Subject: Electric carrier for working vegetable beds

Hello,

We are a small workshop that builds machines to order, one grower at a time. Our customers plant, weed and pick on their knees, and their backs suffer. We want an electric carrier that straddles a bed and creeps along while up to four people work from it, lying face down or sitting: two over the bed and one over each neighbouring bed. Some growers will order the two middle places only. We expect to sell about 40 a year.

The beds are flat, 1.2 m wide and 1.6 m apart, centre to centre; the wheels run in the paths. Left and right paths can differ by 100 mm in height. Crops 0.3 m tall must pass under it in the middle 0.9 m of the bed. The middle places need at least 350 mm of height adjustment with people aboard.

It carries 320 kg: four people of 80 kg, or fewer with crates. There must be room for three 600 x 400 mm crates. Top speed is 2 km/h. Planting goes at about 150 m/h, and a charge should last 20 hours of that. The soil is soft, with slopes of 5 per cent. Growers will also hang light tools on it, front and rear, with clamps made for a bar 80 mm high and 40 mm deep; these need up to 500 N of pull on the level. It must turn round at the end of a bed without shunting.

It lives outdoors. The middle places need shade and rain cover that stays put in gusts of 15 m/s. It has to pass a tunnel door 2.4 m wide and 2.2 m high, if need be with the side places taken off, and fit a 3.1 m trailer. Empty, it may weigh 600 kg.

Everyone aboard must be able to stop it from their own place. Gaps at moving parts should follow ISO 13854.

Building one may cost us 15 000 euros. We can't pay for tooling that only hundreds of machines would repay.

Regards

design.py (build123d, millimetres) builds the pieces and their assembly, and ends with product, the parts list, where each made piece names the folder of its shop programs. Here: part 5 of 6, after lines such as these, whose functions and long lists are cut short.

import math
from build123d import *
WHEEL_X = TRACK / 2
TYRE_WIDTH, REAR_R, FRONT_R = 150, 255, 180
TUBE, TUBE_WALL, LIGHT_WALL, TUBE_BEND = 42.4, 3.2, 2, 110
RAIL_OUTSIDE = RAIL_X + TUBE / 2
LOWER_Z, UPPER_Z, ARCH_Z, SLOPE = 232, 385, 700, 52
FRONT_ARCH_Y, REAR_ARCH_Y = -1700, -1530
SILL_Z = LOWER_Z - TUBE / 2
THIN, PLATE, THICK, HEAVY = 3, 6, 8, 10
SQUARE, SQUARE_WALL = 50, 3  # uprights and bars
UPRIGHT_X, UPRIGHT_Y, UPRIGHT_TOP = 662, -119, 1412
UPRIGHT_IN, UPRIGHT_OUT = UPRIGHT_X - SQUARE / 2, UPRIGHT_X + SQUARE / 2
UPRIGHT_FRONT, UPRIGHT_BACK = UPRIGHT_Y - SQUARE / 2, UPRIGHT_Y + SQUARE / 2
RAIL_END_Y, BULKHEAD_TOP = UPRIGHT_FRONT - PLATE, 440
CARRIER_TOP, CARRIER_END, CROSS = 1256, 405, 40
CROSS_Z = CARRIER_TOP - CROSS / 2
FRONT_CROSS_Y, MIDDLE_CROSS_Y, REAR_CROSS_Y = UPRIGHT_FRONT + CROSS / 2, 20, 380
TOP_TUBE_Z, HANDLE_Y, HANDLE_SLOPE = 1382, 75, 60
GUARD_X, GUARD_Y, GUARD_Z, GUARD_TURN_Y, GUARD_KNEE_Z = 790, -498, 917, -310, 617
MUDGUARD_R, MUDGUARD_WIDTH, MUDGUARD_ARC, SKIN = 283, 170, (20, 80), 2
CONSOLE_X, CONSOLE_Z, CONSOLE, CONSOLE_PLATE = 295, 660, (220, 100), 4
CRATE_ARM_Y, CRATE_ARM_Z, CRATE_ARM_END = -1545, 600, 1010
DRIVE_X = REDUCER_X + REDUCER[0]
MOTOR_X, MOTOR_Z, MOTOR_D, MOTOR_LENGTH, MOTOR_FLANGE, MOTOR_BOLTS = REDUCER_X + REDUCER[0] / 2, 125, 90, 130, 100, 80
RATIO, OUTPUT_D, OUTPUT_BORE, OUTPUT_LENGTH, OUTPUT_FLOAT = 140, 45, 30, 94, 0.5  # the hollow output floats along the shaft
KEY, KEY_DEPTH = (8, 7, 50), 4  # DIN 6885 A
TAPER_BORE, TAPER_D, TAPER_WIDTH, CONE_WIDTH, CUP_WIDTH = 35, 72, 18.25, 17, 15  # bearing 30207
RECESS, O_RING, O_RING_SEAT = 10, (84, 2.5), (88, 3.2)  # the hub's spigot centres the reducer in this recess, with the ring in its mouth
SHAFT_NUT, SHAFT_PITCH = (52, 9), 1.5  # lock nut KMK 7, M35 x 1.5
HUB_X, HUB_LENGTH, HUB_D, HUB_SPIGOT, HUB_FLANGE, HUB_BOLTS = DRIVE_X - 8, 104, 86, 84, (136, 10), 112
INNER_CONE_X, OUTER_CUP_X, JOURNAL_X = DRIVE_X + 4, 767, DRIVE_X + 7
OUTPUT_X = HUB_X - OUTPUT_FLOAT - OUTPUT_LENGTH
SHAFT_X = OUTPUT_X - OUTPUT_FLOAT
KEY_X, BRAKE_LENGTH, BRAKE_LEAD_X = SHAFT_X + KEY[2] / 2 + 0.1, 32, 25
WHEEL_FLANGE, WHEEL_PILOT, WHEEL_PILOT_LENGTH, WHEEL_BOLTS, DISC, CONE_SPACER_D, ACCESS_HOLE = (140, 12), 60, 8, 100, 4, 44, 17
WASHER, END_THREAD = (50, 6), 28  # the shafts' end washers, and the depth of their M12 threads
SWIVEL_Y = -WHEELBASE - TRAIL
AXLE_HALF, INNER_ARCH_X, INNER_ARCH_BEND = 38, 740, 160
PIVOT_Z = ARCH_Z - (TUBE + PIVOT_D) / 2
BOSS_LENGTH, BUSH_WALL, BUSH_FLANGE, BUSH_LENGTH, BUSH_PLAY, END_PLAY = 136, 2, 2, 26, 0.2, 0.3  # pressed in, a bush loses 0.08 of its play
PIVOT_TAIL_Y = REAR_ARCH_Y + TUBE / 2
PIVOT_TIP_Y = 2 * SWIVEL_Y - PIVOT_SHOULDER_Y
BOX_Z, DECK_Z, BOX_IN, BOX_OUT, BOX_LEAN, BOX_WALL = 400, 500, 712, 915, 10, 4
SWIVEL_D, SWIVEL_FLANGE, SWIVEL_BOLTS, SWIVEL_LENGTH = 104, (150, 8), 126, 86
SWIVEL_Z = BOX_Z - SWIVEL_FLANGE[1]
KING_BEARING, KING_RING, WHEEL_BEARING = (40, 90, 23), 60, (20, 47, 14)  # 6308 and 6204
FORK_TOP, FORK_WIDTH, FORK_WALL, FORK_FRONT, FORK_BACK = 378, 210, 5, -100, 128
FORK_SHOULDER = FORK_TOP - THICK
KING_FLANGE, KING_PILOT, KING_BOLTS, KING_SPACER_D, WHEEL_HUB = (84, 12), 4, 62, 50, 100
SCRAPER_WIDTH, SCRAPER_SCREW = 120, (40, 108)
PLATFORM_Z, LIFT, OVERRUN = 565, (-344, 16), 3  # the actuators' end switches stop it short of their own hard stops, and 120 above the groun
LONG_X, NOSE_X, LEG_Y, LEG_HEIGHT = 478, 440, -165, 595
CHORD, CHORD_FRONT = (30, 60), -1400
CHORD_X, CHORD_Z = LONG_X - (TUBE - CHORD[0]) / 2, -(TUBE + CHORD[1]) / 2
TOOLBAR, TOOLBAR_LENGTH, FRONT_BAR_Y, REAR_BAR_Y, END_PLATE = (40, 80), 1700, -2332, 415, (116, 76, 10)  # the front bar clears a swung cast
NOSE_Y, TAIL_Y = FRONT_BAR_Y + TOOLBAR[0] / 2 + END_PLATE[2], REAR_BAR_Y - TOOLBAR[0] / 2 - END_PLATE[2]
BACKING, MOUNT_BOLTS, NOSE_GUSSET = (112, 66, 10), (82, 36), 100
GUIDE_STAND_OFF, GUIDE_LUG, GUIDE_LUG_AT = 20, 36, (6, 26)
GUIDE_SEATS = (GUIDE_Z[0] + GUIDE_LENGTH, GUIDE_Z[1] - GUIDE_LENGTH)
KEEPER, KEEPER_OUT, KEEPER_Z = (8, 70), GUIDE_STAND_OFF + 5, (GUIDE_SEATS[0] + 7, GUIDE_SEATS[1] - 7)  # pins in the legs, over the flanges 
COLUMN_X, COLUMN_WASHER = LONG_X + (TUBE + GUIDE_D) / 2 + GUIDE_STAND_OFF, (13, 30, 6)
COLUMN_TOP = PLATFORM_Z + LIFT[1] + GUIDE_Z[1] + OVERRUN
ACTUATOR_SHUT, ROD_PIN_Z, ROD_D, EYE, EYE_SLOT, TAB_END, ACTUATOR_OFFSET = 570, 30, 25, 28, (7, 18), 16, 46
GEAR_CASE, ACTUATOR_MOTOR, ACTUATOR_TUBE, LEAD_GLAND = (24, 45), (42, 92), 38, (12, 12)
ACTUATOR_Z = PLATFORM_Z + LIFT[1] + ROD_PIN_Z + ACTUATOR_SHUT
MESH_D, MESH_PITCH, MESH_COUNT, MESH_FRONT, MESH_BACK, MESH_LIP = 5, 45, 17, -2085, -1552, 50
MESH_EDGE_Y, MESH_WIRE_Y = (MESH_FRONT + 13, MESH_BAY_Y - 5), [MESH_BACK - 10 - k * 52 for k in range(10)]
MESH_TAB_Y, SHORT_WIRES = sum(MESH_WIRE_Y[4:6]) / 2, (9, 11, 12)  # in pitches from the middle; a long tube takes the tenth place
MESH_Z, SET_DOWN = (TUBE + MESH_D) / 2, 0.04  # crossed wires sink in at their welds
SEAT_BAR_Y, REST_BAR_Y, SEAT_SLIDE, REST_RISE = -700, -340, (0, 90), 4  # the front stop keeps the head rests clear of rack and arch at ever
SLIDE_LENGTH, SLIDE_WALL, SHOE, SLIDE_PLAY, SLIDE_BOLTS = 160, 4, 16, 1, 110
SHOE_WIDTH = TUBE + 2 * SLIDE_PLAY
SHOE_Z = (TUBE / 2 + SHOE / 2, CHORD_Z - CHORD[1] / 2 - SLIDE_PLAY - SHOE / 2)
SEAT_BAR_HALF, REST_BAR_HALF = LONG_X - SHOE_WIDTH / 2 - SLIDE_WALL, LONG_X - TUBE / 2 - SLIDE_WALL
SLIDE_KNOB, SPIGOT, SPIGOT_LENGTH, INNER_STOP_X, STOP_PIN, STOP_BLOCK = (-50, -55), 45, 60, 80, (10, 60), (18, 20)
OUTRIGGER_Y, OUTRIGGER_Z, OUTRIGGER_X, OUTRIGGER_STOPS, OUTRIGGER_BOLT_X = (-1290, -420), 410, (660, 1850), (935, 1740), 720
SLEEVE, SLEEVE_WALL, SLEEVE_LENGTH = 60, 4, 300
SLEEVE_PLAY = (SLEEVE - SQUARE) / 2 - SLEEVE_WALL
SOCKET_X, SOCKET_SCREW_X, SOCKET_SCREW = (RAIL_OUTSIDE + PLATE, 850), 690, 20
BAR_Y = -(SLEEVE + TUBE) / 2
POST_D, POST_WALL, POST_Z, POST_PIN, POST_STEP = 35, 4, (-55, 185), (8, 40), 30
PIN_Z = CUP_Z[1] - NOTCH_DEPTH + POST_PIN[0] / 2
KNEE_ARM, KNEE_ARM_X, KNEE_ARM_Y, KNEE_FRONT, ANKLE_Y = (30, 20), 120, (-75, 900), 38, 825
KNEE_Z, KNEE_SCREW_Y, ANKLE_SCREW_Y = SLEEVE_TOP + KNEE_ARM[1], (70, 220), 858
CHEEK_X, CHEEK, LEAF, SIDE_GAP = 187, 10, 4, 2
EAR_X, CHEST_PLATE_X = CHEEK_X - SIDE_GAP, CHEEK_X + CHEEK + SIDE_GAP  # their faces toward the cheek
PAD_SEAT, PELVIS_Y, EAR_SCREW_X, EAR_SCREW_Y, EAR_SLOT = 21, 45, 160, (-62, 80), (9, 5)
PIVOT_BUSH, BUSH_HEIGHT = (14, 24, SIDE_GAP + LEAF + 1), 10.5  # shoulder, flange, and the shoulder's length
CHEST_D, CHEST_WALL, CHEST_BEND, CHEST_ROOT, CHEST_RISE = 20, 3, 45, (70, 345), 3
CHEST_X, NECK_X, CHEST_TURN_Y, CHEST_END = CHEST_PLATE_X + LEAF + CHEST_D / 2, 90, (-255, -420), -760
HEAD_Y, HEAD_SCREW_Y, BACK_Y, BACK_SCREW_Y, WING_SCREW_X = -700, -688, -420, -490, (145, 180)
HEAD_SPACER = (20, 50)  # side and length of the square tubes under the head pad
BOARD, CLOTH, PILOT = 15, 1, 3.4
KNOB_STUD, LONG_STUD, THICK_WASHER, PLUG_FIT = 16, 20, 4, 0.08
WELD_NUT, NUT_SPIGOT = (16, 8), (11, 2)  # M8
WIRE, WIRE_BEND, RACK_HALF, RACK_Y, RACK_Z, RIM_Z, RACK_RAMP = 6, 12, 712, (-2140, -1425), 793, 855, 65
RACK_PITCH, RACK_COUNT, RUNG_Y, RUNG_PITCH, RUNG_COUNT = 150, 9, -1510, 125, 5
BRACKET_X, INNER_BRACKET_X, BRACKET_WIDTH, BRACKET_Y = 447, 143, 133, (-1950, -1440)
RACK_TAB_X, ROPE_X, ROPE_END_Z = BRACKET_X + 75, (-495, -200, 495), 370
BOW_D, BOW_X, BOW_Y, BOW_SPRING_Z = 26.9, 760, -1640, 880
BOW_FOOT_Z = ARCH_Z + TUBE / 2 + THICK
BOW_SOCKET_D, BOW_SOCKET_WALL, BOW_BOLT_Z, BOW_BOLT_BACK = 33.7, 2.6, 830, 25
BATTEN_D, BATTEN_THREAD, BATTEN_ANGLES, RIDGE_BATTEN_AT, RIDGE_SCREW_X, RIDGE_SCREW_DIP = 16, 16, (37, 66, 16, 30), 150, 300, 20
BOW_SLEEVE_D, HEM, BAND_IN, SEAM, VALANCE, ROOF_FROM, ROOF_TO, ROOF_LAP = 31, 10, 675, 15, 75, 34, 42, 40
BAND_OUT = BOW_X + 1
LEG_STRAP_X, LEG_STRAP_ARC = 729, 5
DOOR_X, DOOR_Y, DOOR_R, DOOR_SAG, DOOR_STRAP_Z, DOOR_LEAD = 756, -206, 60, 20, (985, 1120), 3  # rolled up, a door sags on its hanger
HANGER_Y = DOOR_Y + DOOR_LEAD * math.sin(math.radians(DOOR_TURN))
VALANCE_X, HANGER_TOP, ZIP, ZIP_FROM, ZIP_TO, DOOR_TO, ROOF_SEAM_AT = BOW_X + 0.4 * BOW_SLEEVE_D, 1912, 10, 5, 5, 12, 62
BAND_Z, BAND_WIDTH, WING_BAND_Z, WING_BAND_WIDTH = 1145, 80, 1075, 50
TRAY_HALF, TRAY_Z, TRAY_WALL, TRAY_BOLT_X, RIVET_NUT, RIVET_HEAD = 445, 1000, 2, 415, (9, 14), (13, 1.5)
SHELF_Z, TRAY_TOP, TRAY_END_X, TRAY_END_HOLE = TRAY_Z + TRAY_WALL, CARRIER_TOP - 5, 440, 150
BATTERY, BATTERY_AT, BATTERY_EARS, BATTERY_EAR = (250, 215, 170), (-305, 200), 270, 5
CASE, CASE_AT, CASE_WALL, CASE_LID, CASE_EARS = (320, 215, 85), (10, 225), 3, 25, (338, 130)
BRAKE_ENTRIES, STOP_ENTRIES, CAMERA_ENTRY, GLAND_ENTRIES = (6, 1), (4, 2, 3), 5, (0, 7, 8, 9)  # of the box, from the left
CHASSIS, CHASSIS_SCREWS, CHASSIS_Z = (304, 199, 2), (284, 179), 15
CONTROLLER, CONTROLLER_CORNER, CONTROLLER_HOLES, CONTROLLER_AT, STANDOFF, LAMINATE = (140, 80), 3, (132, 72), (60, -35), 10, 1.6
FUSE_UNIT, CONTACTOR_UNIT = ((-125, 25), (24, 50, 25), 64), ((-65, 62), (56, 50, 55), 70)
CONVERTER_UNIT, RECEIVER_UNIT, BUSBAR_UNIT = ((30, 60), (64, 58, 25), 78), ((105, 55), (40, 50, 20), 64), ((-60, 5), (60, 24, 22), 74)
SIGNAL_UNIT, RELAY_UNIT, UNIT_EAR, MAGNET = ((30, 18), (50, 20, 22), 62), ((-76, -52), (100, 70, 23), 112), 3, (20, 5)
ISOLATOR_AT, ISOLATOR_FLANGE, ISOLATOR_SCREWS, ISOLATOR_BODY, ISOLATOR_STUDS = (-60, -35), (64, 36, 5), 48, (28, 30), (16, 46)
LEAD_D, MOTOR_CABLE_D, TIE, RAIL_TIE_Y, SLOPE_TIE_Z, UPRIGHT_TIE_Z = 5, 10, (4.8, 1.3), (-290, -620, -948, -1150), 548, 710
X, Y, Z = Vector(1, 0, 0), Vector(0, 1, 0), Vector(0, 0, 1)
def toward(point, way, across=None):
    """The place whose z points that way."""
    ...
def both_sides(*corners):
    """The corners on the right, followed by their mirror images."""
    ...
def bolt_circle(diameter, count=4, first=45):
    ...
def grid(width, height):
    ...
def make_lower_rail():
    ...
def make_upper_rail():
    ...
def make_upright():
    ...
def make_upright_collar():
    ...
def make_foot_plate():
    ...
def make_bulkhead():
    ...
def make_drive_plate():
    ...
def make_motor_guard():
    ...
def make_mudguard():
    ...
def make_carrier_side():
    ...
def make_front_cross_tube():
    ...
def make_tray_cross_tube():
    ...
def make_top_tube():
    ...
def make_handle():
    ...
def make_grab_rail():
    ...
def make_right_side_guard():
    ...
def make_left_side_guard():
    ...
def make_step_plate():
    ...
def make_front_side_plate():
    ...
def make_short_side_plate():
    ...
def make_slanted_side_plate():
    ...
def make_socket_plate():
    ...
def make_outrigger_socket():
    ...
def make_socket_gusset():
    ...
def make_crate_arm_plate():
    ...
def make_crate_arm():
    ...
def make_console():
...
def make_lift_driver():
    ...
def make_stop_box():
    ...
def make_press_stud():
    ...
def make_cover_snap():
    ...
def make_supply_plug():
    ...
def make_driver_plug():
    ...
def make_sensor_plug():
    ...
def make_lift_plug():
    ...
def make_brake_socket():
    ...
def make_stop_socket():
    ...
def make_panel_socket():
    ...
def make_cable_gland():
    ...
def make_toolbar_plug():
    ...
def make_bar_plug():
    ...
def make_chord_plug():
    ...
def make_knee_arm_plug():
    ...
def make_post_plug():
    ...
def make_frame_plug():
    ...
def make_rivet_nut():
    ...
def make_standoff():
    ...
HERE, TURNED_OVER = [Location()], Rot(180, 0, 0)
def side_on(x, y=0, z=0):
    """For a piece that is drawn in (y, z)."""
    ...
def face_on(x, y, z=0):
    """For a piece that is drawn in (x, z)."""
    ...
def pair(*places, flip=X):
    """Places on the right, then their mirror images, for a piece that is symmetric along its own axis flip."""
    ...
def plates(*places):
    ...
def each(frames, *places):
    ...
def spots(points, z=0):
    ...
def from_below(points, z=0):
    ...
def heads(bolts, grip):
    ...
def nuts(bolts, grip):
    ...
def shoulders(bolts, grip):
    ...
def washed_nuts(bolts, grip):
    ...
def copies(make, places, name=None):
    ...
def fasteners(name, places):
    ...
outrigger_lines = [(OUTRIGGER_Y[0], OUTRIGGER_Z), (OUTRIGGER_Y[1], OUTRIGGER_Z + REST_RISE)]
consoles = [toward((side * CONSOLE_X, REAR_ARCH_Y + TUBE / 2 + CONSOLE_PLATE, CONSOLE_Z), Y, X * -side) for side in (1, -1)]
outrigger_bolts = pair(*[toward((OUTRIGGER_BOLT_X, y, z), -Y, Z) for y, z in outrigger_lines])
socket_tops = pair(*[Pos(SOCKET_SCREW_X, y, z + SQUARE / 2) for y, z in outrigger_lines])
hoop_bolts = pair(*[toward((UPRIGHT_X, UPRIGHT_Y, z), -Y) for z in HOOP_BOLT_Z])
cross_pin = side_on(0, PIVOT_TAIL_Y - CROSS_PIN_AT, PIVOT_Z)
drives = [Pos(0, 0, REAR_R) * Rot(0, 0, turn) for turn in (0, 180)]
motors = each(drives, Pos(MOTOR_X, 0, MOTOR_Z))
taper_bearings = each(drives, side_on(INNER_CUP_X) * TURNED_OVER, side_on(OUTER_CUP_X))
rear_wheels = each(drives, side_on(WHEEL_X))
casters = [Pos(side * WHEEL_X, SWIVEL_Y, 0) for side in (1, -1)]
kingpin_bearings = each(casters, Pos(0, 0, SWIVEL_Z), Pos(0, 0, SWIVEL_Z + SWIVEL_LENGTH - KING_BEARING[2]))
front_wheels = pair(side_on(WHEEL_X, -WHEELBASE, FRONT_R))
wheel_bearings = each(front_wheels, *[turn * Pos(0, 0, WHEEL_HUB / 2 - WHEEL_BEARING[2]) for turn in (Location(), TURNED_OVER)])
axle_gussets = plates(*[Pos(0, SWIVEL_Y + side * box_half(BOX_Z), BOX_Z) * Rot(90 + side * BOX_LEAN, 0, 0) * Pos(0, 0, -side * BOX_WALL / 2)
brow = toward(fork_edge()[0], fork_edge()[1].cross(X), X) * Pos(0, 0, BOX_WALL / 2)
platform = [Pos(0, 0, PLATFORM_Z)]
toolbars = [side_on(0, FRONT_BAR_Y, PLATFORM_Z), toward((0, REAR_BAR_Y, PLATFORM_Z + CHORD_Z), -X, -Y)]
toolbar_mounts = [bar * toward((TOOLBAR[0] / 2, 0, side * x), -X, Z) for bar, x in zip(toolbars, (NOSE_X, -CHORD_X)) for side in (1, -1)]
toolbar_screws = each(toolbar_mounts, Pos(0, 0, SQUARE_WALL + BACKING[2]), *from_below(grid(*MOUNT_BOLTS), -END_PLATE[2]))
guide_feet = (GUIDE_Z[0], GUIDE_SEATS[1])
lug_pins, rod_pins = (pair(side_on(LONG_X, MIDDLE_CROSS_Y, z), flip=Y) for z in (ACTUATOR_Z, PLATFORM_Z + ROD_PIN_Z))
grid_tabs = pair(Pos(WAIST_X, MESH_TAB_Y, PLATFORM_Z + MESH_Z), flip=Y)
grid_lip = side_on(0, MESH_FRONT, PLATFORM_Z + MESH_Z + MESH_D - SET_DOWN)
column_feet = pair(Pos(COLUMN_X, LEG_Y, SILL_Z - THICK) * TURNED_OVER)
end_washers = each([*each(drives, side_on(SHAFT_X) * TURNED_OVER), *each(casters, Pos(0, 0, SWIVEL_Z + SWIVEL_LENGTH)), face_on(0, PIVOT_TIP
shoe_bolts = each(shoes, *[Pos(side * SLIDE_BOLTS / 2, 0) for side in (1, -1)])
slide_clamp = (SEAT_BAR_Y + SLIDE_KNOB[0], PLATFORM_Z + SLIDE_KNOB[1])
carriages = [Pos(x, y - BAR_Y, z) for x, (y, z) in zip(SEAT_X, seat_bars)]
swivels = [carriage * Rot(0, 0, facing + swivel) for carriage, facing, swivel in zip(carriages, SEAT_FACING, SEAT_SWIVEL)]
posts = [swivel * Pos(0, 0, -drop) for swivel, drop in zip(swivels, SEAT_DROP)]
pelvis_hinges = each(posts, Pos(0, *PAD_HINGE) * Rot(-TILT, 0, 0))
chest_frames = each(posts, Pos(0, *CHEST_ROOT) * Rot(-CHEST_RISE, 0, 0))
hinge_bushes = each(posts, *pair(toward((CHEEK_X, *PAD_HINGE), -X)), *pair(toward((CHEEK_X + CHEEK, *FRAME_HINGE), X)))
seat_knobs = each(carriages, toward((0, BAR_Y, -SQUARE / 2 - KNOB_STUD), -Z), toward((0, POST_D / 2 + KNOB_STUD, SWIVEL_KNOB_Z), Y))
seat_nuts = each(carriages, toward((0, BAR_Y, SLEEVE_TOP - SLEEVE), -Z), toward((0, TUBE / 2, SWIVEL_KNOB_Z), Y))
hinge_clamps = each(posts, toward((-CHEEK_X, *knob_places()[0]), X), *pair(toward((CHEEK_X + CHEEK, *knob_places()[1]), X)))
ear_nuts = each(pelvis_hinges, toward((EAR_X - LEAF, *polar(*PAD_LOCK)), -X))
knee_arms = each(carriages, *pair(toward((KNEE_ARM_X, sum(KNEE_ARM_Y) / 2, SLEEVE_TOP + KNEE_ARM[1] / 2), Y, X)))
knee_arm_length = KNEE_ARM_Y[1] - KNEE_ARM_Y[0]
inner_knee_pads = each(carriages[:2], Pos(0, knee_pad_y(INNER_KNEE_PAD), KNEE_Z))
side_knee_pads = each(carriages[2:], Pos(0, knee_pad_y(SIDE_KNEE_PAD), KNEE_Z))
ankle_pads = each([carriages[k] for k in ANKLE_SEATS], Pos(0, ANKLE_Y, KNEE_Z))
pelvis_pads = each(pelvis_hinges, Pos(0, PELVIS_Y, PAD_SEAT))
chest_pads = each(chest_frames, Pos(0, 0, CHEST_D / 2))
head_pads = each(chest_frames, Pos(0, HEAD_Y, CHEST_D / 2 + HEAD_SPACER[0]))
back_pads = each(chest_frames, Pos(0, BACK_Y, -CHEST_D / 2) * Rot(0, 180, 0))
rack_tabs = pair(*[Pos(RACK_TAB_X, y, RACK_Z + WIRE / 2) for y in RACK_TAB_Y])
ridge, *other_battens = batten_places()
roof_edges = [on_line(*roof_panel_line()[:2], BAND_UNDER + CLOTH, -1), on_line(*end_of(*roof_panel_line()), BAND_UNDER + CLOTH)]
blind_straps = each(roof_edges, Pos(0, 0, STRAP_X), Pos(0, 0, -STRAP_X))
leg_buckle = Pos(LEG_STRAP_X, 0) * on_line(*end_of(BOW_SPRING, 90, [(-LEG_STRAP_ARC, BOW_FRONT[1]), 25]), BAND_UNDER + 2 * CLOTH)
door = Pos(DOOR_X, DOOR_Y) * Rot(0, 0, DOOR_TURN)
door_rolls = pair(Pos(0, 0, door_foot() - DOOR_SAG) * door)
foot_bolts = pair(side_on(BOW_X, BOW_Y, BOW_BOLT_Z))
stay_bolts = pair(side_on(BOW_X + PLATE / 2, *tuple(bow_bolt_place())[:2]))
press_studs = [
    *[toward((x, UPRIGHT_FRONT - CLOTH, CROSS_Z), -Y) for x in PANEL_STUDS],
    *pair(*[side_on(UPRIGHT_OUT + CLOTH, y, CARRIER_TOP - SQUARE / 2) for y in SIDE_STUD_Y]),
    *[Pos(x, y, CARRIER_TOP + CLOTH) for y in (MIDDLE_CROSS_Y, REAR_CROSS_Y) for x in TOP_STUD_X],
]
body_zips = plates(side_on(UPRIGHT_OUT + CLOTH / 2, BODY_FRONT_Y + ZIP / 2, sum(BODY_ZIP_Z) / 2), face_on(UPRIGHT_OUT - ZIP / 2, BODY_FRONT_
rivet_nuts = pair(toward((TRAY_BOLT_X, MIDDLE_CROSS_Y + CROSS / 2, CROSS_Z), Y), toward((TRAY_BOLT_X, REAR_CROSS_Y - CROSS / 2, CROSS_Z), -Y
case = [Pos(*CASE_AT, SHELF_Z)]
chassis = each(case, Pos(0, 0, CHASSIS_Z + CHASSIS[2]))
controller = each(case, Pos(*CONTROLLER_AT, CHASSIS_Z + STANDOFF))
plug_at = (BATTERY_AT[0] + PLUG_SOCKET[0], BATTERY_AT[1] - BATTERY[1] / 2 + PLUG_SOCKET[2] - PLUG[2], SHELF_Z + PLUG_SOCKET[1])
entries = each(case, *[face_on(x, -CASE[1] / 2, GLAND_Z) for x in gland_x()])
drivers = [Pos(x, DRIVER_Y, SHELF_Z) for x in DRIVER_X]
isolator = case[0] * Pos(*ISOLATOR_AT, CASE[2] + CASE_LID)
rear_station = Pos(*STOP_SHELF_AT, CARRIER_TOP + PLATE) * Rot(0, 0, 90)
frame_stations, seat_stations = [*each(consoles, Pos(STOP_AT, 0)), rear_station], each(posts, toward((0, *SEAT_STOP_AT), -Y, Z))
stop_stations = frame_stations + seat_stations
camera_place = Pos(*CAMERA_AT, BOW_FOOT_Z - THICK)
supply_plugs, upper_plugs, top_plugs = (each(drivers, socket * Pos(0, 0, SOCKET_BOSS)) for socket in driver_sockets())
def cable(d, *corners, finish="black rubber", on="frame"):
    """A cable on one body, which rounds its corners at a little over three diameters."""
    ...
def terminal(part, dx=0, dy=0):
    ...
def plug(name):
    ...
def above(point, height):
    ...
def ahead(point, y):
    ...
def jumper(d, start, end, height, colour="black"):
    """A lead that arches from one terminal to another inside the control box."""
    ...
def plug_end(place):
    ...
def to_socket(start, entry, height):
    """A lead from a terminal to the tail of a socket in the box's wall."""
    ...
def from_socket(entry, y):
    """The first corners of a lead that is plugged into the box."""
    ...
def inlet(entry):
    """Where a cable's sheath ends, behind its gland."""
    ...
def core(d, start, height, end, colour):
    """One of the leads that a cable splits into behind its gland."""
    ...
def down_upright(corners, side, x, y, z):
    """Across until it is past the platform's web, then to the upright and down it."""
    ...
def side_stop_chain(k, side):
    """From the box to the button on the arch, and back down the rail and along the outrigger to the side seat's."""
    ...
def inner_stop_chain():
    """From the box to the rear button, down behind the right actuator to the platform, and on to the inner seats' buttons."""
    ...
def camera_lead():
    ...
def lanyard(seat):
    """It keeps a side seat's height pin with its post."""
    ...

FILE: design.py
def cables():
    ports = [list(map(plug_end, plugs)) for plugs in zip(supply_plugs, upper_plugs, top_plugs)]
    battery, (switch_in, switch_out) = Vector(plug_at), (isolator.position + (-3, side * ISOLATOR_STUDS[0] / 2, 4 - ISOLATOR_STUDS[1]) for side in (-1, 1))
    fuse_out, contactor_in = terminal(FUSE_UNIT, 0, 15), terminal(CONTACTOR_UNIT, -15)
    cap_top, rope_y = REAR_R + MOTOR_Z + MOTOR_LENGTH + 62 + LEAD_GLAND[1], RUNG_Y - (RUNG_COUNT - 1) * RUNG_PITCH
    found = [
        cable(10, battery, ahead(battery, 5), ahead(inlet(0), 5), inlet(0)),
        core(4, inlet(0) - X * 2, 75, terminal(FUSE_UNIT, 0, -15), "red"), core(4, inlet(0) + X * 2, 75, terminal(BUSBAR_UNIT, -24), "black"),
        cable(4, fuse_out, (fuse_out.X, fuse_out.Y, switch_in.Z), (fuse_out.X, switch_in.Y, switch_in.Z), switch_in, finish="red plastic"),
        cable(4, switch_out, switch_out - X * 50, above(contactor_in - X * 33, 96), above(contactor_in, 96), contactor_in, finish="red plastic"),
        jumper(4, terminal(CONTACTOR_UNIT, 5), terminal(BUSBAR_UNIT, -14), 96, "red"),
        jumper(3, terminal(CONTACTOR_UNIT, -15, -10), terminal(BUSBAR_UNIT, -6, -8), 83, "red"),
        jumper(4, terminal(BUSBAR_UNIT, -6, 8), terminal(CONVERTER_UNIT, -20), 64),
        jumper(4, terminal(CONVERTER_UNIT, 10, -15), plug("supply"), 66),
        jumper(3, plug("contactor"), terminal(CONTACTOR_UNIT, 20, -12), 86),
        jumper(3, plug("radio"), terminal(RECEIVER_UNIT), 60),
        jumper(3, plug("drivers"), terminal(SIGNAL_UNIT, 18), 58),
        jumper(3, plug("safety"), terminal(RELAY_UNIT, 42, -5), 56),
        jumper(3, terminal(RECEIVER_UNIT, 0, -15), terminal(RELAY_UNIT, 42, 25), 72),
        jumper(3, terminal(CONTACTOR_UNIT, -22, -18), terminal(RELAY_UNIT, -20, 28), 84),
        *[to_socket(plug(name), entry, 70 + 3 * entry) for name, entry in zip(("right brake", "left brake", "camera"), (*BRAKE_ENTRIES, CAMERA_ENTRY))],
        *[to_socket(terminal(RELAY_UNIT, 15 * entry - 35, -5), entry, 66) for entry in STOP_ENTRIES],
        *inner_stop_chain(),
        camera_lead(), lanyard(2), lanyard(3),
        # The ropes that hang from the rack to sling the grid at a slope, without their knots
        *[cable(8, (x, rope_y, RACK_Z), (x, rope_y, ROPE_END_Z), finish="#d2d4d6 fabric") for x in ROPE_X],
    ]
    for k, y in enumerate((10, 30, 60)):
        start, port = inlet(GLAND_ENTRIES[1 + k]), ports[2 - k][0]
        found += [
            cable(8, start, ahead(start, y), ahead(port, y), port),
            core(5, start - X * 1.5, 100, terminal(BUSBAR_UNIT, 12 + 6 * k, 8 - 8 * k), "red"), core(3, start + X * 2.5, 92, terminal(SIGNAL_UNIT, 12 * k - 18), "grey"),
        ]
    for k, side in enumerate((1, -1)):
        (_, motor, encoder), lift, box_x = ports[1 - k], ports[2][2 - k], MOTOR_X - MOTOR_D / 2 - 6
        lift_y, gland = MIDDLE_CROSS_Y + 10 * (1 - k), Vector(side * LONG_X, MIDDLE_CROSS_Y + ACTUATOR_OFFSET, ACTUATOR_Z - sum(GEAR_CASE) - ACTUATOR_MOTOR[1] - LEAD_GLAND[1])
        beside_tray, loop_z, brake_x = side * (TRAY_HALF + 5), gland.Z - 30, side * (MOTOR_X + BRAKE_LEAD_X)
        found += [
            cable(MOTOR_CABLE_D, *down_upright([motor, ahead(motor, -20)], side, UPRIGHT_X - 14, UPRIGHT_BACK + MOTOR_CABLE_D / 2, UPRIGHT_TIE_Z - 30), (side * box_x, 0, 630), (side * box_x, 0, REAR_R + MOTOR_Z + 104)),
            cable(6, *down_upright([encoder, ahead(encoder, -20)], side, UPRIGHT_X, UPRIGHT_BACK + 3, UPRIGHT_TIE_Z - 25), (side * MOTOR_X, 0, 660), (side * MOTOR_X, 0, cap_top)),
            cable(LEAD_D, *down_upright(from_socket(BRAKE_ENTRIES[k], -6), side, UPRIGHT_X + 12, UPRIGHT_BACK + LEAD_D / 2, UPRIGHT_TIE_Z - 30), (brake_x, 0, 630), (brake_x, 0, cap_top)),
            cable(6, lift, ahead(lift, lift_y), (beside_tray, lift_y, lift.Z), (beside_tray, lift_y, loop_z), (gland.X, gland.Y, loop_z), gland),
            *side_stop_chain(k, side),
        ]
    return found


if __name__ == "__main__":
    assembly = Compound(children=[
        *copies(make_lower_rail, HERE),  # Lower rail
        *copies(make_upper_rail, HERE),  # Upper rail
        *copies(make_bulkhead, plates(face_on(0, RAIL_END_Y + PLATE / 2))),  # Bulkhead
        *copies(make_upright, pair(Pos(UPRIGHT_X, UPRIGHT_Y, SILL_Z))),  # Upright
        *copies(make_upright_collar, pair(Pos(UPRIGHT_X, UPRIGHT_Y, UPRIGHT_TOP + PLATE / 2))),  # Upright collar
        *copies(make_foot_plate, plates(Pos(0, 0, SILL_Z - THICK / 2))),  # Foot plate
        *copies(make_drive_plate, plates(side_on(DRIVE_X + HEAVY / 2, 0, REAR_R))),  # Drive plate
        *copies(make_motor_guard, plates(side_on(DRIVE_X + HEAVY + SKIN / 2))),  # Motor guard
        *copies(make_mudguard, plates(side_on(DRIVE_X + HEAVY + SKIN + MUDGUARD_WIDTH / 2, 0, REAR_R))),  # Mudguard
        *copies(make_carrier_side, pair(toward((UPRIGHT_X, UPRIGHT_BACK, CARRIER_TOP - SQUARE / 2), Y, X), flip=Y)),  # Carrier side
        *copies(make_front_cross_tube, [side_on(-UPRIGHT_IN, FRONT_CROSS_Y, CROSS_Z)]),  # Front cross tube
        *copies(make_tray_cross_tube, [side_on(-UPRIGHT_IN, MIDDLE_CROSS_Y, CROSS_Z), toward((UPRIGHT_IN, REAR_CROSS_Y, CROSS_Z), -X, -Y)]),  # Tray cross tube
        *copies(make_top_tube, [side_on(-UPRIGHT_IN, UPRIGHT_Y, TOP_TUBE_Z)]),  # Top tube
        *copies(make_handle, plates(side_on(UPRIGHT_X))),  # Handle
        *copies(make_grab_rail, plates(face_on(UPRIGHT_OUT, UPRIGHT_Y))),  # Grab rail
        *copies(make_right_side_guard, HERE),  # Right side guard
        *copies(make_left_side_guard, HERE),  # Left side guard
        *copies(make_step_plate, plates(Pos(0, GUARD_Y, SILL_Z - PLATE / 2))),  # Step plate
        *copies(make_front_side_plate, plates(side_on(RAIL_OUTSIDE + PLATE / 2))),  # Front side plate
        *copies(make_short_side_plate, plates(side_on(RAIL_OUTSIDE + THIN / 2))),  # Short side plate
        *copies(make_slanted_side_plate, plates(side_on(RAIL_OUTSIDE + THIN / 2))),  # Slanted side plate
        *copies(make_socket_plate, plates(side_on(RAIL_OUTSIDE + PLATE / 2, OUTRIGGER_Y[1]))),  # Socket plate
        *copies(make_outrigger_socket, pair(*[side_on(SOCKET_X[0], y, z + SLEEVE_PLAY) for y, z in outrigger_lines])),  # Outrigger socket
        *fasteners("Socket nut", each(socket_tops, Pos(0, 0, (SLEEVE - SQUARE) / 2 + SLEEVE_PLAY))),  # Socket nut
        *copies(make_socket_gusset, plates(*[face_on(SOCKET_X[0], y, z + SLEEVE_PLAY - SLEEVE / 2) for y, z in outrigger_lines])),  # Socket gusset
        *copies(make_crate_arm_plate, [side_on(-RAIL_OUTSIDE - PLATE / 2)]),  # Crate arm plate
        *copies(make_crate_arm, [side_on(-CRATE_ARM_END, CRATE_ARM_Y, CRATE_ARM_Z)]),  # Crate arm
        *copies(make_console, each(consoles, Pos(0, 0, -CONSOLE_PLATE / 2))),  # Console
        *copies(make_stop_shelf, [rear_station * Pos(0, 0, -PLATE / 2)]),  # Stop shelf
        *copies(make_camera_shelf, [camera_place * Pos(0, 0, -CONSOLE_PLATE / 2)]),  # Camera shelf
        *copies(make_right_column_bracket, [Pos(0, 0, COLUMN_TOP + THICK / 2)]),  # Right column bracket
        *copies(make_left_column_bracket, [Pos(0, 0, COLUMN_TOP + THICK / 2)]),  # Left column bracket
        *copies(make_actuator_lug, plates(lug_pins[0])),  # Actuator lug
        *copies(make_arch_stiffener, [face_on(0, y - (TUBE + PLATE) / 2, PIVOT_Z) for y in (REAR_ARCH_Y, FRONT_ARCH_Y)]),  # Arch stiffener
        *copies(make_pivot_pin, [face_on(0, PIVOT_TAIL_Y, PIVOT_Z)]),  # Pivot pin
        *copies(make_pivot_sleeve, [face_on(0, PIVOT_TAIL_Y, PIVOT_Z)]),  # Pivot sleeve
        *fasteners("Cross pin", [cross_pin]),  # Cross pin
        *copies(make_right_rack_bracket, [Pos(x, 0) for x in (BRACKET_X, -INNER_BRACKET_X)]),  # Right rack bracket
        *copies(make_left_rack_bracket, [Pos(x, 0) for x in (-BRACKET_X, INNER_BRACKET_X)]),  # Left rack bracket
        *copies(make_bow_arm, plates(Pos(0, 0, BOW_FOOT_Z - THICK / 2))),  # Bow arm
        *copies(make_bow_socket, pair(Pos(BOW_X, *BOW_FOOT))),  # Bow socket
        *copies(make_bow_lug, plates(face_on(0, bow_bolt_place().X))),  # Bow lug
        *copies(make_reducer_case, each(drives, Pos(MOTOR_X, 0))),  # Reducer case
        *copies(make_reducer_output, each(drives, side_on(OUTPUT_X))),  # Reducer output
        *copies(make_reducer_input, each(drives, Pos(MOTOR_X, 0))),  # Reducer input
        *copies(make_motor_stator, motors),  # Motor stator
        *copies(make_motor_rotor, motors),  # Motor rotor
        *copies(make_motor_brake, each(motors, Pos(0, 0, MOTOR_LENGTH))),  # Motor brake
        *copies(make_brake_disc, each(motors, Pos(0, 0, MOTOR_LENGTH))),  # Brake disc
        *copies(make_motor_encoder, each(motors, Pos(0, 0, MOTOR_LENGTH + BRAKE_LENGTH))),  # Motor encoder
        *copies(make_encoder_disc, each(motors, Pos(0, 0, MOTOR_LENGTH + BRAKE_LENGTH))),  # Encoder disc
        *copies(make_motor_cap, each(motors, Pos(0, 0, MOTOR_LENGTH))),  # Motor cap
        *fasteners("Motor screw", each(motors, *spots(grid(MOTOR_BOLTS, MOTOR_BOLTS), THICK))),  # Motor screw
        *copies(make_hub_housing, each(drives, side_on(HUB_X))),  # Hub housing
        *copies(make_hub_ring, each(drives, side_on(DRIVE_X - O_RING_SEAT[1] / 2))),  # Hub ring
        *fasteners("Hub screw", each(each(drives, side_on(DRIVE_X + HEAVY)), *spots(bolt_circle(HUB_BOLTS), HUB_FLANGE[1]))),  # Hub screw
        *copies(make_taper_bearing_cup, taper_bearings),  # Taper bearing cup
        *copies(make_taper_bearing_cone, taper_bearings),  # Taper bearing cone
        *copies(make_cone_spacer, each(drives, side_on(INNER_CONE_X + CONE_WIDTH))),  # Cone spacer
        *copies(make_hub_seal, each(drives, side_on(HUB_X + HUB_LENGTH) * TURNED_OVER)),  # Hub seal
        *copies(make_wheel_shaft, each(drives, side_on(SHAFT_X))),  # Wheel shaft
        *copies(make_shaft_key, each(drives, side_on(KEY_X, OUTPUT_BORE / 2 - KEY_DEPTH))),  # Shaft key
        *copies(make_shaft_nut, each(drives, side_on(INNER_CONE_X - SHAFT_NUT[1]))),  # Shaft nut
        *copies(make_end_washer, end_washers),  # End washer
        *fasteners("Shaft screw", each(drives, side_on(SHAFT_X - WASHER[1]) * TURNED_OVER)),  # Shaft screw
        *copies(make_right_rear_rim, rear_wheels[:1]),  # Right rear rim
        *copies(make_right_rear_tyre, rear_wheels[:1]),  # Right rear tyre
        *copies(make_left_rear_rim, rear_wheels[1:]),  # Left rear rim
        *copies(make_left_rear_tyre, rear_wheels[1:]),  # Left rear tyre
        *fasteners("Wheel bolt", each(rear_wheels, *spots(bolt_circle(WHEEL_BOLTS, first=0), WHEEL_FLANGE[1] + DISC))),  # Wheel bolt
        *copies(make_outer_axle_arch, [face_on(0, SWIVEL_Y + AXLE_HALF)]),  # Outer axle arch
        *copies(make_inner_axle_arch, [face_on(0, SWIVEL_Y - AXLE_HALF)]),  # Inner axle arch
        *copies(make_axle_strap, [Pos(0, SWIVEL_Y, ARCH_Z + side * (TUBE - PLATE) / 2) for side in (1, -1)]),  # Axle strap
        *copies(make_axle_gusset, axle_gussets),  # Axle gusset
        *copies(make_caster_floor, plates(Pos(WHEEL_X, SWIVEL_Y, BOX_Z + THICK / 2))),  # Caster floor
        *copies(make_caster_deck, plates(face_on(0, SWIVEL_Y))),  # Caster deck
        *copies(make_pivot_plate, [face_on(0, SWIVEL_Y + side * (AXLE_HALF + (TUBE + PLATE) / 2), PIVOT_Z) for side in (1, -1)]),  # Pivot plate
        *copies(make_pivot_boss, [face_on(0, SWIVEL_Y + BOSS_LENGTH / 2, PIVOT_Z)]),  # Pivot boss
        *copies(make_pivot_bush, [toward((0, SWIVEL_Y + side * BOSS_LENGTH / 2, PIVOT_Z), Y * side) for side in (1, -1)]),  # Pivot bush
        *fasteners("Pivot screw", [face_on(0, PIVOT_TIP_Y - WASHER[1], PIVOT_Z)]),  # Pivot screw
        *copies(make_swivel_housing, each(casters, Pos(0, 0, SWIVEL_Z))),  # Swivel housing
        *fasteners("Swivel screw", each(casters, *from_below(bolt_circle(SWIVEL_BOLTS), SWIVEL_Z))),  # Swivel screw
        *copies(make_kingpin_bearing_outer, kingpin_bearings),  # Kingpin bearing outer
        *copies(make_kingpin_bearing_inner, kingpin_bearings),  # Kingpin bearing inner
        *copies(make_kingpin_spacer, each(casters, Pos(0, 0, SWIVEL_Z + KING_BEARING[2]))),  # Kingpin spacer
        *copies(make_kingpin, each(casters, Pos(0, 0, FORK_TOP))),  # Kingpin
        *fasteners("Kingpin screw", each(casters, Pos(0, 0, SWIVEL_Z + SWIVEL_LENGTH + WASHER[1]))),  # Kingpin screw
        *copies(make_fork_crown, each(casters, Pos(0, 0, FORK_TOP - THICK / 2))),  # Fork crown
        *copies(make_fork_leg, each(casters, *plates(side_on((FORK_WIDTH - FORK_WALL) / 2)))),  # Fork leg
        *copies(make_fork_brow, each(casters, brow)),  # Fork brow
        *fasteners("Fork screw", each(casters, *from_below(bolt_circle(KING_BOLTS), FORK_SHOULDER))),  # Fork screw
        *copies(make_scraper, each(casters, Pos(0, 0, FORK_TOP))),  # Scraper
        *fasteners("Scraper screw", each(casters, *spots(both_sides(SCRAPER_SCREW), FORK_TOP + THIN))),  # Scraper screw
        *copies(make_front_rim, front_wheels),  # Front rim
        *copies(make_front_tyre, front_wheels),  # Front tyre
        *copies(make_wheel_bearing_outer, wheel_bearings),  # Wheel bearing outer
        *copies(make_wheel_bearing_inner, wheel_bearings),  # Wheel bearing inner
        *copies(make_hub_spacer, each(front_wheels, Pos(0, 0, WHEEL_BEARING[2] - WHEEL_HUB / 2))),  # Hub spacer
        *copies(make_fork_spacer, each(wheel_bearings, Pos(0, 0, WHEEL_BEARING[2]))),  # Fork spacer
        *fasteners("Axle bolt", heads(front_wheels, FORK_WIDTH)),  # Axle bolt
        *fasteners("Axle nut", nuts(front_wheels, FORK_WIDTH)),  # Axle nut
        *copies(make_right_long_tube, platform),  # Right long tube
        *copies(make_left_long_tube, platform),  # Left long tube
        *copies(make_lower_chord, pair(face_on(CHORD_X, TAIL_Y, PLATFORM_Z + CHORD_Z))),  # Lower chord
        *copies(make_chord_plug, pair(face_on(CHORD_X, CHORD_FRONT, PLATFORM_Z + CHORD_Z))),  # Chord plug
        *copies(make_slide_stop, pair(*spots([(CHORD_X, y) for y in slide_stop_y()], PLATFORM_Z + CHORD_Z - (CHORD[1] + PLATE) / 2))),  # Slide stop
        *copies(make_platform_web, plates(side_on(LONG_X, 0, PLATFORM_Z))),  # Platform web
        *copies(make_guide_housing, each(platform, *pair(*[Pos(COLUMN_X, LEG_Y, z) for z in guide_feet]))),  # Guide housing

        *copies(make_guide_lug, each(platform, *plates(*[Pos(LONG_X, LEG_Y, z + at) for z in guide_feet for at in GUIDE_LUG_AT]))),  # Guide lug
        *copies(make_guide_bush, each(platform, *pair(Pos(COLUMN_X, LEG_Y, GUIDE_SEATS[0]), Pos(COLUMN_X, LEG_Y, GUIDE_SEATS[1]) * TURNED_OVER))),  # Guide bush
        *fasteners("Keeper pin", each(platform, *pair(*[side_on(LONG_X + (TUBE - KEEPER[1]) / 2 + KEEPER_OUT, LEG_Y, z) for z in KEEPER_Z]))),  # Keeper pin
        *copies(make_guide_column, pair(Pos(COLUMN_X, LEG_Y, SILL_Z))),  # Guide column
        *copies(make_column_washer, column_feet),  # Column washer
        *fasteners("Column screw", each(column_feet, Pos(0, 0, COLUMN_WASHER[2]))),  # Column screw
        *copies(make_toolbar_plate, each(toolbar_mounts, Pos(0, 0, -END_PLATE[2] / 2))),  # Toolbar plate
        *copies(make_toolbar_gusset, plates(*[side_on(NOSE_X + side * (TUBE + BOX_WALL) / 2, NOSE_Y, PLATFORM_Z) for side in (1, -1)])),  # Toolbar gusset
        *copies(make_front_toolbar, each(toolbars[:1], Pos(0, 0, -TOOLBAR_LENGTH / 2))),  # Front toolbar
        *copies(make_rear_toolbar, each(toolbars[1:], Pos(0, 0, -TOOLBAR_LENGTH / 2))),  # Rear toolbar
        *copies(make_toolbar_backing, each(toolbar_mounts, Pos(0, 0, SQUARE_WALL + BACKING[2] / 2))),  # Toolbar backing
        *fasteners("Toolbar screw", toolbar_screws),  # Toolbar screw
        *copies(make_toolbar_plug, [*heads(toolbars, TOOLBAR_LENGTH), *nuts(toolbars, TOOLBAR_LENGTH)]),  # Toolbar plug
        *copies(make_rest_bar, [side_on(-REST_BAR_HALF, REST_BAR_Y, PLATFORM_Z + REST_RISE)]),  # Rest bar
        *copies(make_rest_plate, plates(side_on(REST_BAR_HALF + SLIDE_WALL / 2, REST_BAR_Y, PLATFORM_Z))),  # Rest plate
        *copies(make_grid_cross_wire, [side_on(0, y, PLATFORM_Z + MESH_Z) for y in MESH_WIRE_Y]),  # Grid cross wire
        *copies(make_grid_edge_wire, [side_on(0, y, PLATFORM_Z + MESH_Z) for y in MESH_EDGE_Y]),  # Grid edge wire
        *copies(make_grid_wire, [Pos((k - MESH_COUNT // 2) * MESH_PITCH, 0) * grid_lip for k in range(MESH_COUNT)]),  # Grid wire
        *copies(make_short_grid_wire, plates(*[Pos(k * MESH_PITCH, 0) * grid_lip for k in SHORT_WIRES])),  # Short grid wire
        *copies(make_grid_tab, grid_tabs),  # Grid tab
        *fasteners("Grid screw", heads(grid_tabs, MESH_D)),  # Grid screw
        *fasteners("Grid nut", nuts(grid_tabs, MESH_D + 2 * TUBE)),  # Grid nut
        *copies(make_actuator_housing, pair(toward((LONG_X, MIDDLE_CROSS_Y, ACTUATOR_Z), -Z, -Y), flip=Y)),  # Actuator housing
        *copies(make_actuator_rod, pair(toward((LONG_X, MIDDLE_CROSS_Y, PLATFORM_Z + ROD_PIN_Z), -Z, -Y), flip=Y)),  # Actuator rod
        *fasteners("Lug spacer", heads(lug_pins, EYE)),  # Lug spacer
        *fasteners("Lug bolt", shoulders(lug_pins, EYE)),  # Lug bolt
        *fasteners("Lug washer", nuts(lug_pins, EYE)),  # Lug washer
        *fasteners("Lug nut", washed_nuts(lug_pins, EYE)),  # Lug nut
        *fasteners("Rod bolt", shoulders(rod_pins, ROD_D)),  # Rod bolt
        *fasteners("Rod washer", nuts(rod_pins, ROD_D)),  # Rod washer
        *fasteners("Rod nut", washed_nuts(rod_pins, ROD_D)),  # Rod nut
        *copies(make_seat_bar, [side_on(-SEAT_BAR_HALF, SEAT_BAR_Y, PLATFORM_Z)]),  # Seat bar
        *copies(make_slide_cheek, plates(*[side_on(LONG_X + side * (SHOE_WIDTH + SLIDE_WALL) / 2, SEAT_BAR_Y, PLATFORM_Z) for side in (-1, 1)])),  # Slide cheek
        *copies(make_slide_spigot, pair(side_on(SEAT_BAR_HALF - SPIGOT_LENGTH, SEAT_BAR_Y, PLATFORM_Z))),  # Slide spigot
        *copies(make_slide_shoe, pair(*[Pos(LONG_X, SEAT_BAR_Y, PLATFORM_Z + z) for z in SHOE_Z])),  # Slide shoe
        *fasteners("Shoe bolt", heads(shoe_bolts, SHOE_WIDTH + 2 * SLIDE_WALL)),  # Shoe bolt
        *fasteners("Shoe nut", nuts(shoe_bolts, SHOE_WIDTH + 2 * SLIDE_WALL)),  # Shoe nut
        *fasteners("Slide nut", pair(toward((LONG_X + SHOE_WIDTH / 2, *slide_clamp), -X))),  # Slide nut
        *fasteners("Slide knob", pair(side_on(CHORD_X + CHORD[0] / 2 + LONG_STUD, *slide_clamp))),  # Slide knob
        *fasteners("Inner stop pin", pair(face_on(INNER_STOP_X, SEAT_BAR_Y, PLATFORM_Z))),  # Inner stop pin
        *copies(make_outrigger_bar, pair(*[side_on(OUTRIGGER_X[0], y, z) for y, z in outrigger_lines])),  # Outrigger bar
        *fasteners("Outrigger bolt", shoulders(outrigger_bolts, SLEEVE)),  # Outrigger bolt
        *fasteners("Outrigger washer", nuts(outrigger_bolts, SLEEVE)),  # Outrigger washer
        *fasteners("Outrigger nut", washed_nuts(outrigger_bolts, SLEEVE)),  # Outrigger nut
        *fasteners("Socket screw", each(socket_tops, Pos(0, 0, SOCKET_SCREW))),  # Socket screw
        *fasteners("Side stop pin", pair(face_on(OUTRIGGER_STOPS[0], *outrigger_lines[0]))),  # Side stop pin
        *fasteners("End stop pin", pair(toward((OUTRIGGER_STOPS[1], OUTRIGGER_Y[0] + SQUARE / 2, OUTRIGGER_Z), Y, -X))),  # End stop pin
        *copies(make_bar_plug, [*pair(*[side_on(OUTRIGGER_X[1], y, z) for y, z in outrigger_lines]), toward((-CRATE_ARM_END, CRATE_ARM_Y, CRATE_ARM_Z), -X, Y)]),  # Bar plug
        *copies(make_seat_sleeve, each(carriages, side_on(-SLEEVE_LENGTH / 2, BAR_Y, -SLEEVE_PLAY))),  # Seat sleeve
        *copies(make_seat_socket, carriages),  # Seat socket
        *copies(make_knee_arm, each(knee_arms, Pos(0, 0, -knee_arm_length / 2))),  # Knee arm
        *copies(make_knee_arm_plug, each(knee_arms, *heads(HERE, knee_arm_length), *nuts(HERE, knee_arm_length))),  # Knee arm plug
        *copies(make_knee_plate, each(carriages, face_on(0, KNEE_FRONT - THIN / 2))),  # Knee plate
        *fasteners("Seat nut", seat_nuts),  # Seat nut
        *fasteners("Seat knob", seat_knobs),  # Seat knob
        *copies(make_inner_knee_board, inner_knee_pads),  # Inner knee board
        *copies(make_inner_knee_foam, inner_knee_pads),  # Inner knee foam
        *copies(make_inner_knee_cover, inner_knee_pads),  # Inner knee cover
        *copies(make_side_knee_board, side_knee_pads),  # Side knee board
        *copies(make_side_knee_foam, side_knee_pads),  # Side knee foam
        *copies(make_side_knee_cover, side_knee_pads),  # Side knee cover
        *copies(make_ankle_board, ankle_pads),  # Ankle board
        *copies(make_ankle_foam, ankle_pads),  # Ankle foam
        *copies(make_ankle_cover, ankle_pads),  # Ankle cover
        *fasteners("Knee screw", each(carriages, *from_below(both_sides(*[(KNEE_ARM_X, y) for y in KNEE_SCREW_Y]), KNEE_Z - LIGHT_WALL))),  # Knee screw
        *fasteners("Ankle screw", each(ankle_pads, *from_below(both_sides((KNEE_ARM_X, ANKLE_SCREW_Y - ANKLE_Y)), -LIGHT_WALL))),  # Ankle screw
        *copies(make_seat_post, posts),  # Seat post
        *fasteners("Post pin", each(swivels, side_on(POST_PIN[1] - POST_D / 2, 0, PIN_Z))),  # Post pin
        *copies(make_post_plug, each(posts, Pos(0, 0, POST_Z[0]) * TURNED_OVER)),  # Post plug
        *copies(make_seat_beam, each(posts, side_on(-CHEEK_X, 0, POST_Z[1] + POST_D / 2))),  # Seat beam
        *copies(make_seat_gusset, each(posts, *[face_on(0, side * (POST_D + THIN) / 2) for side in (1, -1)])),  # Seat gusset
        *copies(make_seat_cheek, each(posts, *plates(side_on(CHEEK_X + CHEEK / 2)))),  # Seat cheek
        *copies(make_seat_stop_plate, each(seat_stations, Pos(0, 0, -CONSOLE_PLATE / 2))),  # Seat stop plate
        *copies(make_thrust_washer, hinge_bushes),  # Thrust washer
        *copies(make_hinge_bush, hinge_bushes),  # Hinge bush
        *fasteners("Hinge screw", each(hinge_bushes, Pos(0, 0, BUSH_HEIGHT))),  # Hinge screw
        *copies(make_clamp_washer, hinge_clamps),  # Clamp washer
        *fasteners("Hinge washer", each(hinge_clamps, Pos(0, 0, SIDE_GAP + LEAF))),  # Hinge washer
        *fasteners("Hinge knob", each(hinge_clamps, Pos(0, 0, SIDE_GAP + LEAF + THICK_WASHER))),  # Hinge knob
        *copies(make_right_pad_ear, pelvis_hinges),  # Right pad ear
        *copies(make_left_pad_ear, pelvis_hinges),  # Left pad ear
        *fasteners("Ear nut", ear_nuts),  # Ear nut
        *fasteners("Lock knob", each(ear_nuts, Pos(0, 0, WELD_NUT[1]))),  # Lock knob
        *copies(make_pelvis_board, pelvis_pads),  # Pelvis board
        *copies(make_pelvis_foam, pelvis_pads),  # Pelvis foam
        *copies(make_pelvis_cover, pelvis_pads),  # Pelvis cover
        *fasteners("Ear screw", each(pelvis_hinges, *from_below(both_sides(*[(EAR_SCREW_X, y) for y in EAR_SCREW_Y]), PAD_SEAT - LEAF))),  # Ear screw
        *copies(make_chest_frame, chest_frames),  # Chest frame
        *copies(make_frame_plug, each(chest_frames, *pair(toward((CHEST_X, 0, 0), Y)))),  # Frame plug
        *copies(make_chest_plate, each(posts, *plates(side_on(CHEST_PLATE_X + LEAF / 2)))),  # Chest plate
        *copies(make_head_spacer, each(chest_frames, *pair(face_on(NECK_X, HEAD_SCREW_Y + HEAD_SPACER[1] / 2, (CHEST_D + HEAD_SPACER[0]) / 2)))),  # Head spacer
        *copies(make_chest_board, chest_pads),  # Chest board
        *copies(make_chest_foam, chest_pads),  # Chest foam
        *copies(make_chest_cover, chest_pads),  # Chest cover
        *copies(make_head_board, head_pads),  # Head board
        *copies(make_head_foam, head_pads),  # Head foam
        *copies(make_head_cover, head_pads),  # Head cover
        *copies(make_back_board, back_pads),  # Back board
        *copies(make_back_foam, back_pads),  # Back foam
        *copies(make_back_cover, back_pads),  # Back cover
        *fasteners("Chest screw", each(chest_frames, *from_below(wing_screws(), -CHEST_D / 2))),  # Chest screw
        *fasteners("Head screw", each(chest_frames, *from_below(both_sides((NECK_X, HEAD_SCREW_Y)), -CHEST_D / 2))),  # Head screw
        *fasteners("Back screw", each(chest_frames, *spots(both_sides((NECK_X, BACK_SCREW_Y)), CHEST_D / 2))),  # Back screw
        *copies(make_rack_rim, HERE),  # Rack rim
        *copies(make_rack_rung, [face_on(0, RUNG_Y - k * RUNG_PITCH) for k in range(RUNG_COUNT)]),  # Rack rung
        *copies(make_rack_wire, [side_on((k - RACK_COUNT // 2) * RACK_PITCH) for k in range(RACK_COUNT)]),  # Rack wire
        *copies(make_rack_tab, rack_tabs),  # Rack tab
        *fasteners("Rack screw", heads(rack_tabs, WIRE)),  # Rack screw
        *fasteners("Rack nut", nuts(rack_tabs, WIRE + 2 * THIN)),  # Rack nut
        *copies(make_hoop, HERE),  # Hoop
        *copies(make_hoop_collar, pair(Pos(UPRIGHT_X, UPRIGHT_Y, UPRIGHT_TOP + PLATE + HEAVY / 2))),  # Hoop collar
        *fasteners("Hoop bolt", shoulders(hoop_bolts, SQUARE)),  # Hoop bolt
        *fasteners("Hoop washer", nuts(hoop_bolts, SQUARE)),  # Hoop washer
        *fasteners("Hoop nut", washed_nuts(hoop_bolts, SQUARE)),  # Hoop nut
        *copies(make_bow, plates(side_on(BOW_X))),  # Bow
        *copies(make_bow_sleeve, plates(side_on(BOW_X))),  # Bow sleeve
        *fasteners("Bow bolt", [*heads(foot_bolts, BOW_SOCKET_D), *heads(stay_bolts, BOW_D + PLATE)]),  # Bow bolt
        *fasteners("Bow nut", [*nuts(foot_bolts, BOW_SOCKET_D), *nuts(stay_bolts, BOW_D + PLATE)]),  # Bow nut
        *copies(make_ridge_batten, [toward((0, ridge.X, ridge.Y), X, ridge_screw_way())]),  # Ridge batten
        *copies(make_batten, [side_on(0, place.X, place.Y) for place in other_battens]),  # Batten
        *fasteners("Batten screw", pair(*[side_on(BOW_X + BOW_D / 2, place.X, place.Y) for place in batten_places()])),  # Batten screw
        *fasteners("Ridge screw", heads(pair(toward((RIDGE_SCREW_X, *hoop_top()), ridge_screw_way())), TUBE)),  # Ridge screw
        *copies(make_roof_band, plates(side_on((BAND_IN + BAND_OUT) / 2))),  # Roof band
        *copies(make_valance, plates(side_on(VALANCE_X + CLOTH / 2))),  # Valance
        *copies(make_valance_zip, plates(side_on(VALANCE_X + CLOTH / 2))),  # Valance zip
        *copies(make_roof_panel, [side_on(0)]),  # Roof panel
        *copies(make_roof_seam, [side_on(0)]),  # Roof seam
        *copies(make_blind, roof_edges),  # Blind
        *copies(make_blind_strap, blind_straps),  # Blind strap
        *copies(make_strap_tail, blind_straps[:2]),  # Strap tail
        *copies(make_leg_strap, plates(side_on(LEG_STRAP_X))),  # Leg strap
        *copies(make_buckle, [*each(blind_straps, Pos(-18, 2 * CLOTH)), *plates(leg_buckle)]),  # Buckle
        *copies(make_right_side_door, door_rolls[:1]),  # Right side door
        *copies(make_left_side_door, door_rolls[1:]),  # Left side door
        *copies(make_right_door_zip, door_rolls[:1]),  # Right door zip
        *copies(make_left_door_zip, door_rolls[1:]),  # Left door zip
        *copies(make_door_hanger, plates(face_on(0, HANGER_Y))),  # Door hanger
        *copies(make_door_strap, plates(*[Pos(0, 0, z) * door for z in DOOR_STRAP_Z])),  # Door strap
        *copies(make_body_wrap, [side_on(0)]),  # Body wrap
        *copies(make_body_side, plates(side_on(UPRIGHT_OUT + CLOTH / 2))),  # Body side
        *copies(make_side_band, plates(side_on(UPRIGHT_OUT + 1.5 * CLOTH))),  # Side band
        *copies(make_body_front, [face_on(0, UPRIGHT_FRONT - CLOTH / 2)]),  # Body front
        *copies(make_front_band, [face_on(0, UPRIGHT_FRONT - 1.5 * CLOTH, BAND_Z)]),  # Front band
        *copies(make_right_body_wing, HERE),  # Right body wing
        *copies(make_left_body_wing, HERE),  # Left body wing
        *copies(make_wing_band, plates(Pos(0, 0, WING_BAND_Z))),  # Wing band
        *copies(make_right_upright_cover, HERE),  # Right upright cover
        *copies(make_left_upright_cover, HERE),  # Left upright cover
        *copies(make_press_stud, press_studs),  # Press stud
        *copies(make_body_zip, body_zips),  # Body zip
        *copies(make_cover_snap, [*pair(*wing_snaps()), *each([side_on(0)], *under_snaps())]),  # Cover snap
        *copies(make_equipment_tray, HERE),  # Equipment tray
        *copies(make_tray_end, plates(side_on(TRAY_END_X))),  # Tray end
        *copies(make_rivet_nut, rivet_nuts),  # Rivet nut
        *fasteners("Tray screw", each(rivet_nuts, Pos(0, 0, RIVET_HEAD[1] + TRAY_WALL))),  # Tray screw
        *fasteners("Battery nut", from_below(battery_screws(), TRAY_Z)),  # Battery nut
        *copies(make_battery, [Pos(*BATTERY_AT, SHELF_Z)]),  # Battery
        *fasteners("Battery knob", spots(battery_screws(), SHELF_Z + BATTERY_EAR)),  # Battery knob
        *copies(make_battery_plug, [toward(plug_at, Y, X)]),  # Battery plug
        *copies(make_control_box, case),  # Control box
        *copies(make_cable_gland, [entries[k] for k in GLAND_ENTRIES]),  # Cable gland
        *copies(make_brake_socket, [entries[k] for k in BRAKE_ENTRIES]),  # Brake socket
        *copies(make_stop_socket, [entries[k] for k in STOP_ENTRIES]),  # Stop socket
        *copies(make_panel_socket, [entries[CAMERA_ENTRY]]),  # Panel socket
        *copies(make_chassis_plate, each(chassis, Pos(0, 0, -CHASSIS[2] / 2))),  # Chassis plate
        *fasteners("Chassis screw", each(chassis, *spots(grid(*CHASSIS_SCREWS)))),  # Chassis screw
        *copies(make_standoff, each(case, *spots(standoff_places(), CHASSIS_Z))),  # Standoff
        *copies(make_controller_board, controller),  # Controller board
        *fasteners("Board screw", each(controller, *spots(grid(*CONTROLLER_HOLES), LAMINATE))),  # Board screw
        *copies(make_main_fuse, each(chassis, Pos(*FUSE_UNIT[0]))),  # Main fuse
        *copies(make_contactor, each(chassis, Pos(*CONTACTOR_UNIT[0]))),  # Contactor
        *copies(make_converter, each(chassis, Pos(*CONVERTER_UNIT[0]))),  # Converter
        *copies(make_radio_receiver, each(chassis, Pos(*RECEIVER_UNIT[0]))),  # Radio receiver
        *copies(make_distribution_block, each(chassis, Pos(*BUSBAR_UNIT[0]))),  # Distribution block
        *copies(make_signal_block, each(chassis, Pos(*SIGNAL_UNIT[0]))),  # Signal block
        *copies(make_safety_relay, each(chassis, Pos(*RELAY_UNIT[0]))),  # Safety relay
        *fasteners("Unit nut", each(chassis, *from_below(chassis_unit_screws(), -CHASSIS[2]))),  # Unit nut
        *fasteners("Unit screw", each(chassis, *spots(chassis_unit_screws(), UNIT_EAR))),  # Unit screw
        *copies(make_control_box_lid, each(case, Pos(0, 0, CASE[2] + CASE_LID) * TURNED_OVER)),  # Control box lid
        *fasteners("Lid screw", each(case, *spots(lid_screws(), CASE[2] + CASE_LID / 5))),  # Lid screw
        *copies(make_isolator_switch, [isolator]),  # Isolator switch
        *fasteners("Isolator screw", each([isolator], *spots(isolator_screws(), ISOLATOR_FLANGE[2]))),  # Isolator screw
        *fasteners("Isolator washer", each([isolator], *from_below(isolator_screws(), -CASE_WALL))),  # Isolator washer
        *fasteners("Isolator nut", each([isolator], *from_below(isolator_screws(), -CASE_WALL - 1))),  # Isolator nut
        *copies(make_motor_driver, drivers[:2]),  # Motor driver
        *copies(make_lift_driver, drivers[2:]),  # Lift driver
        *copies(make_supply_plug, supply_plugs),  # Supply plug
        *copies(make_driver_plug, upper_plugs[:2]),  # Driver plug
        *copies(make_sensor_plug, top_plugs[:2]),  # Sensor plug
        *copies(make_lift_plug, [upper_plugs[2], top_plugs[2]]),  # Lift plug
        *fasteners("Shelf screw", spots(shelf_screws(), SHELF_Z + UNIT_EAR)),  # Shelf screw
        *fasteners("Shelf nut", from_below(shelf_screws(), TRAY_Z)),  # Shelf nut
        *copies(make_stop_box, stop_stations),  # Stop box
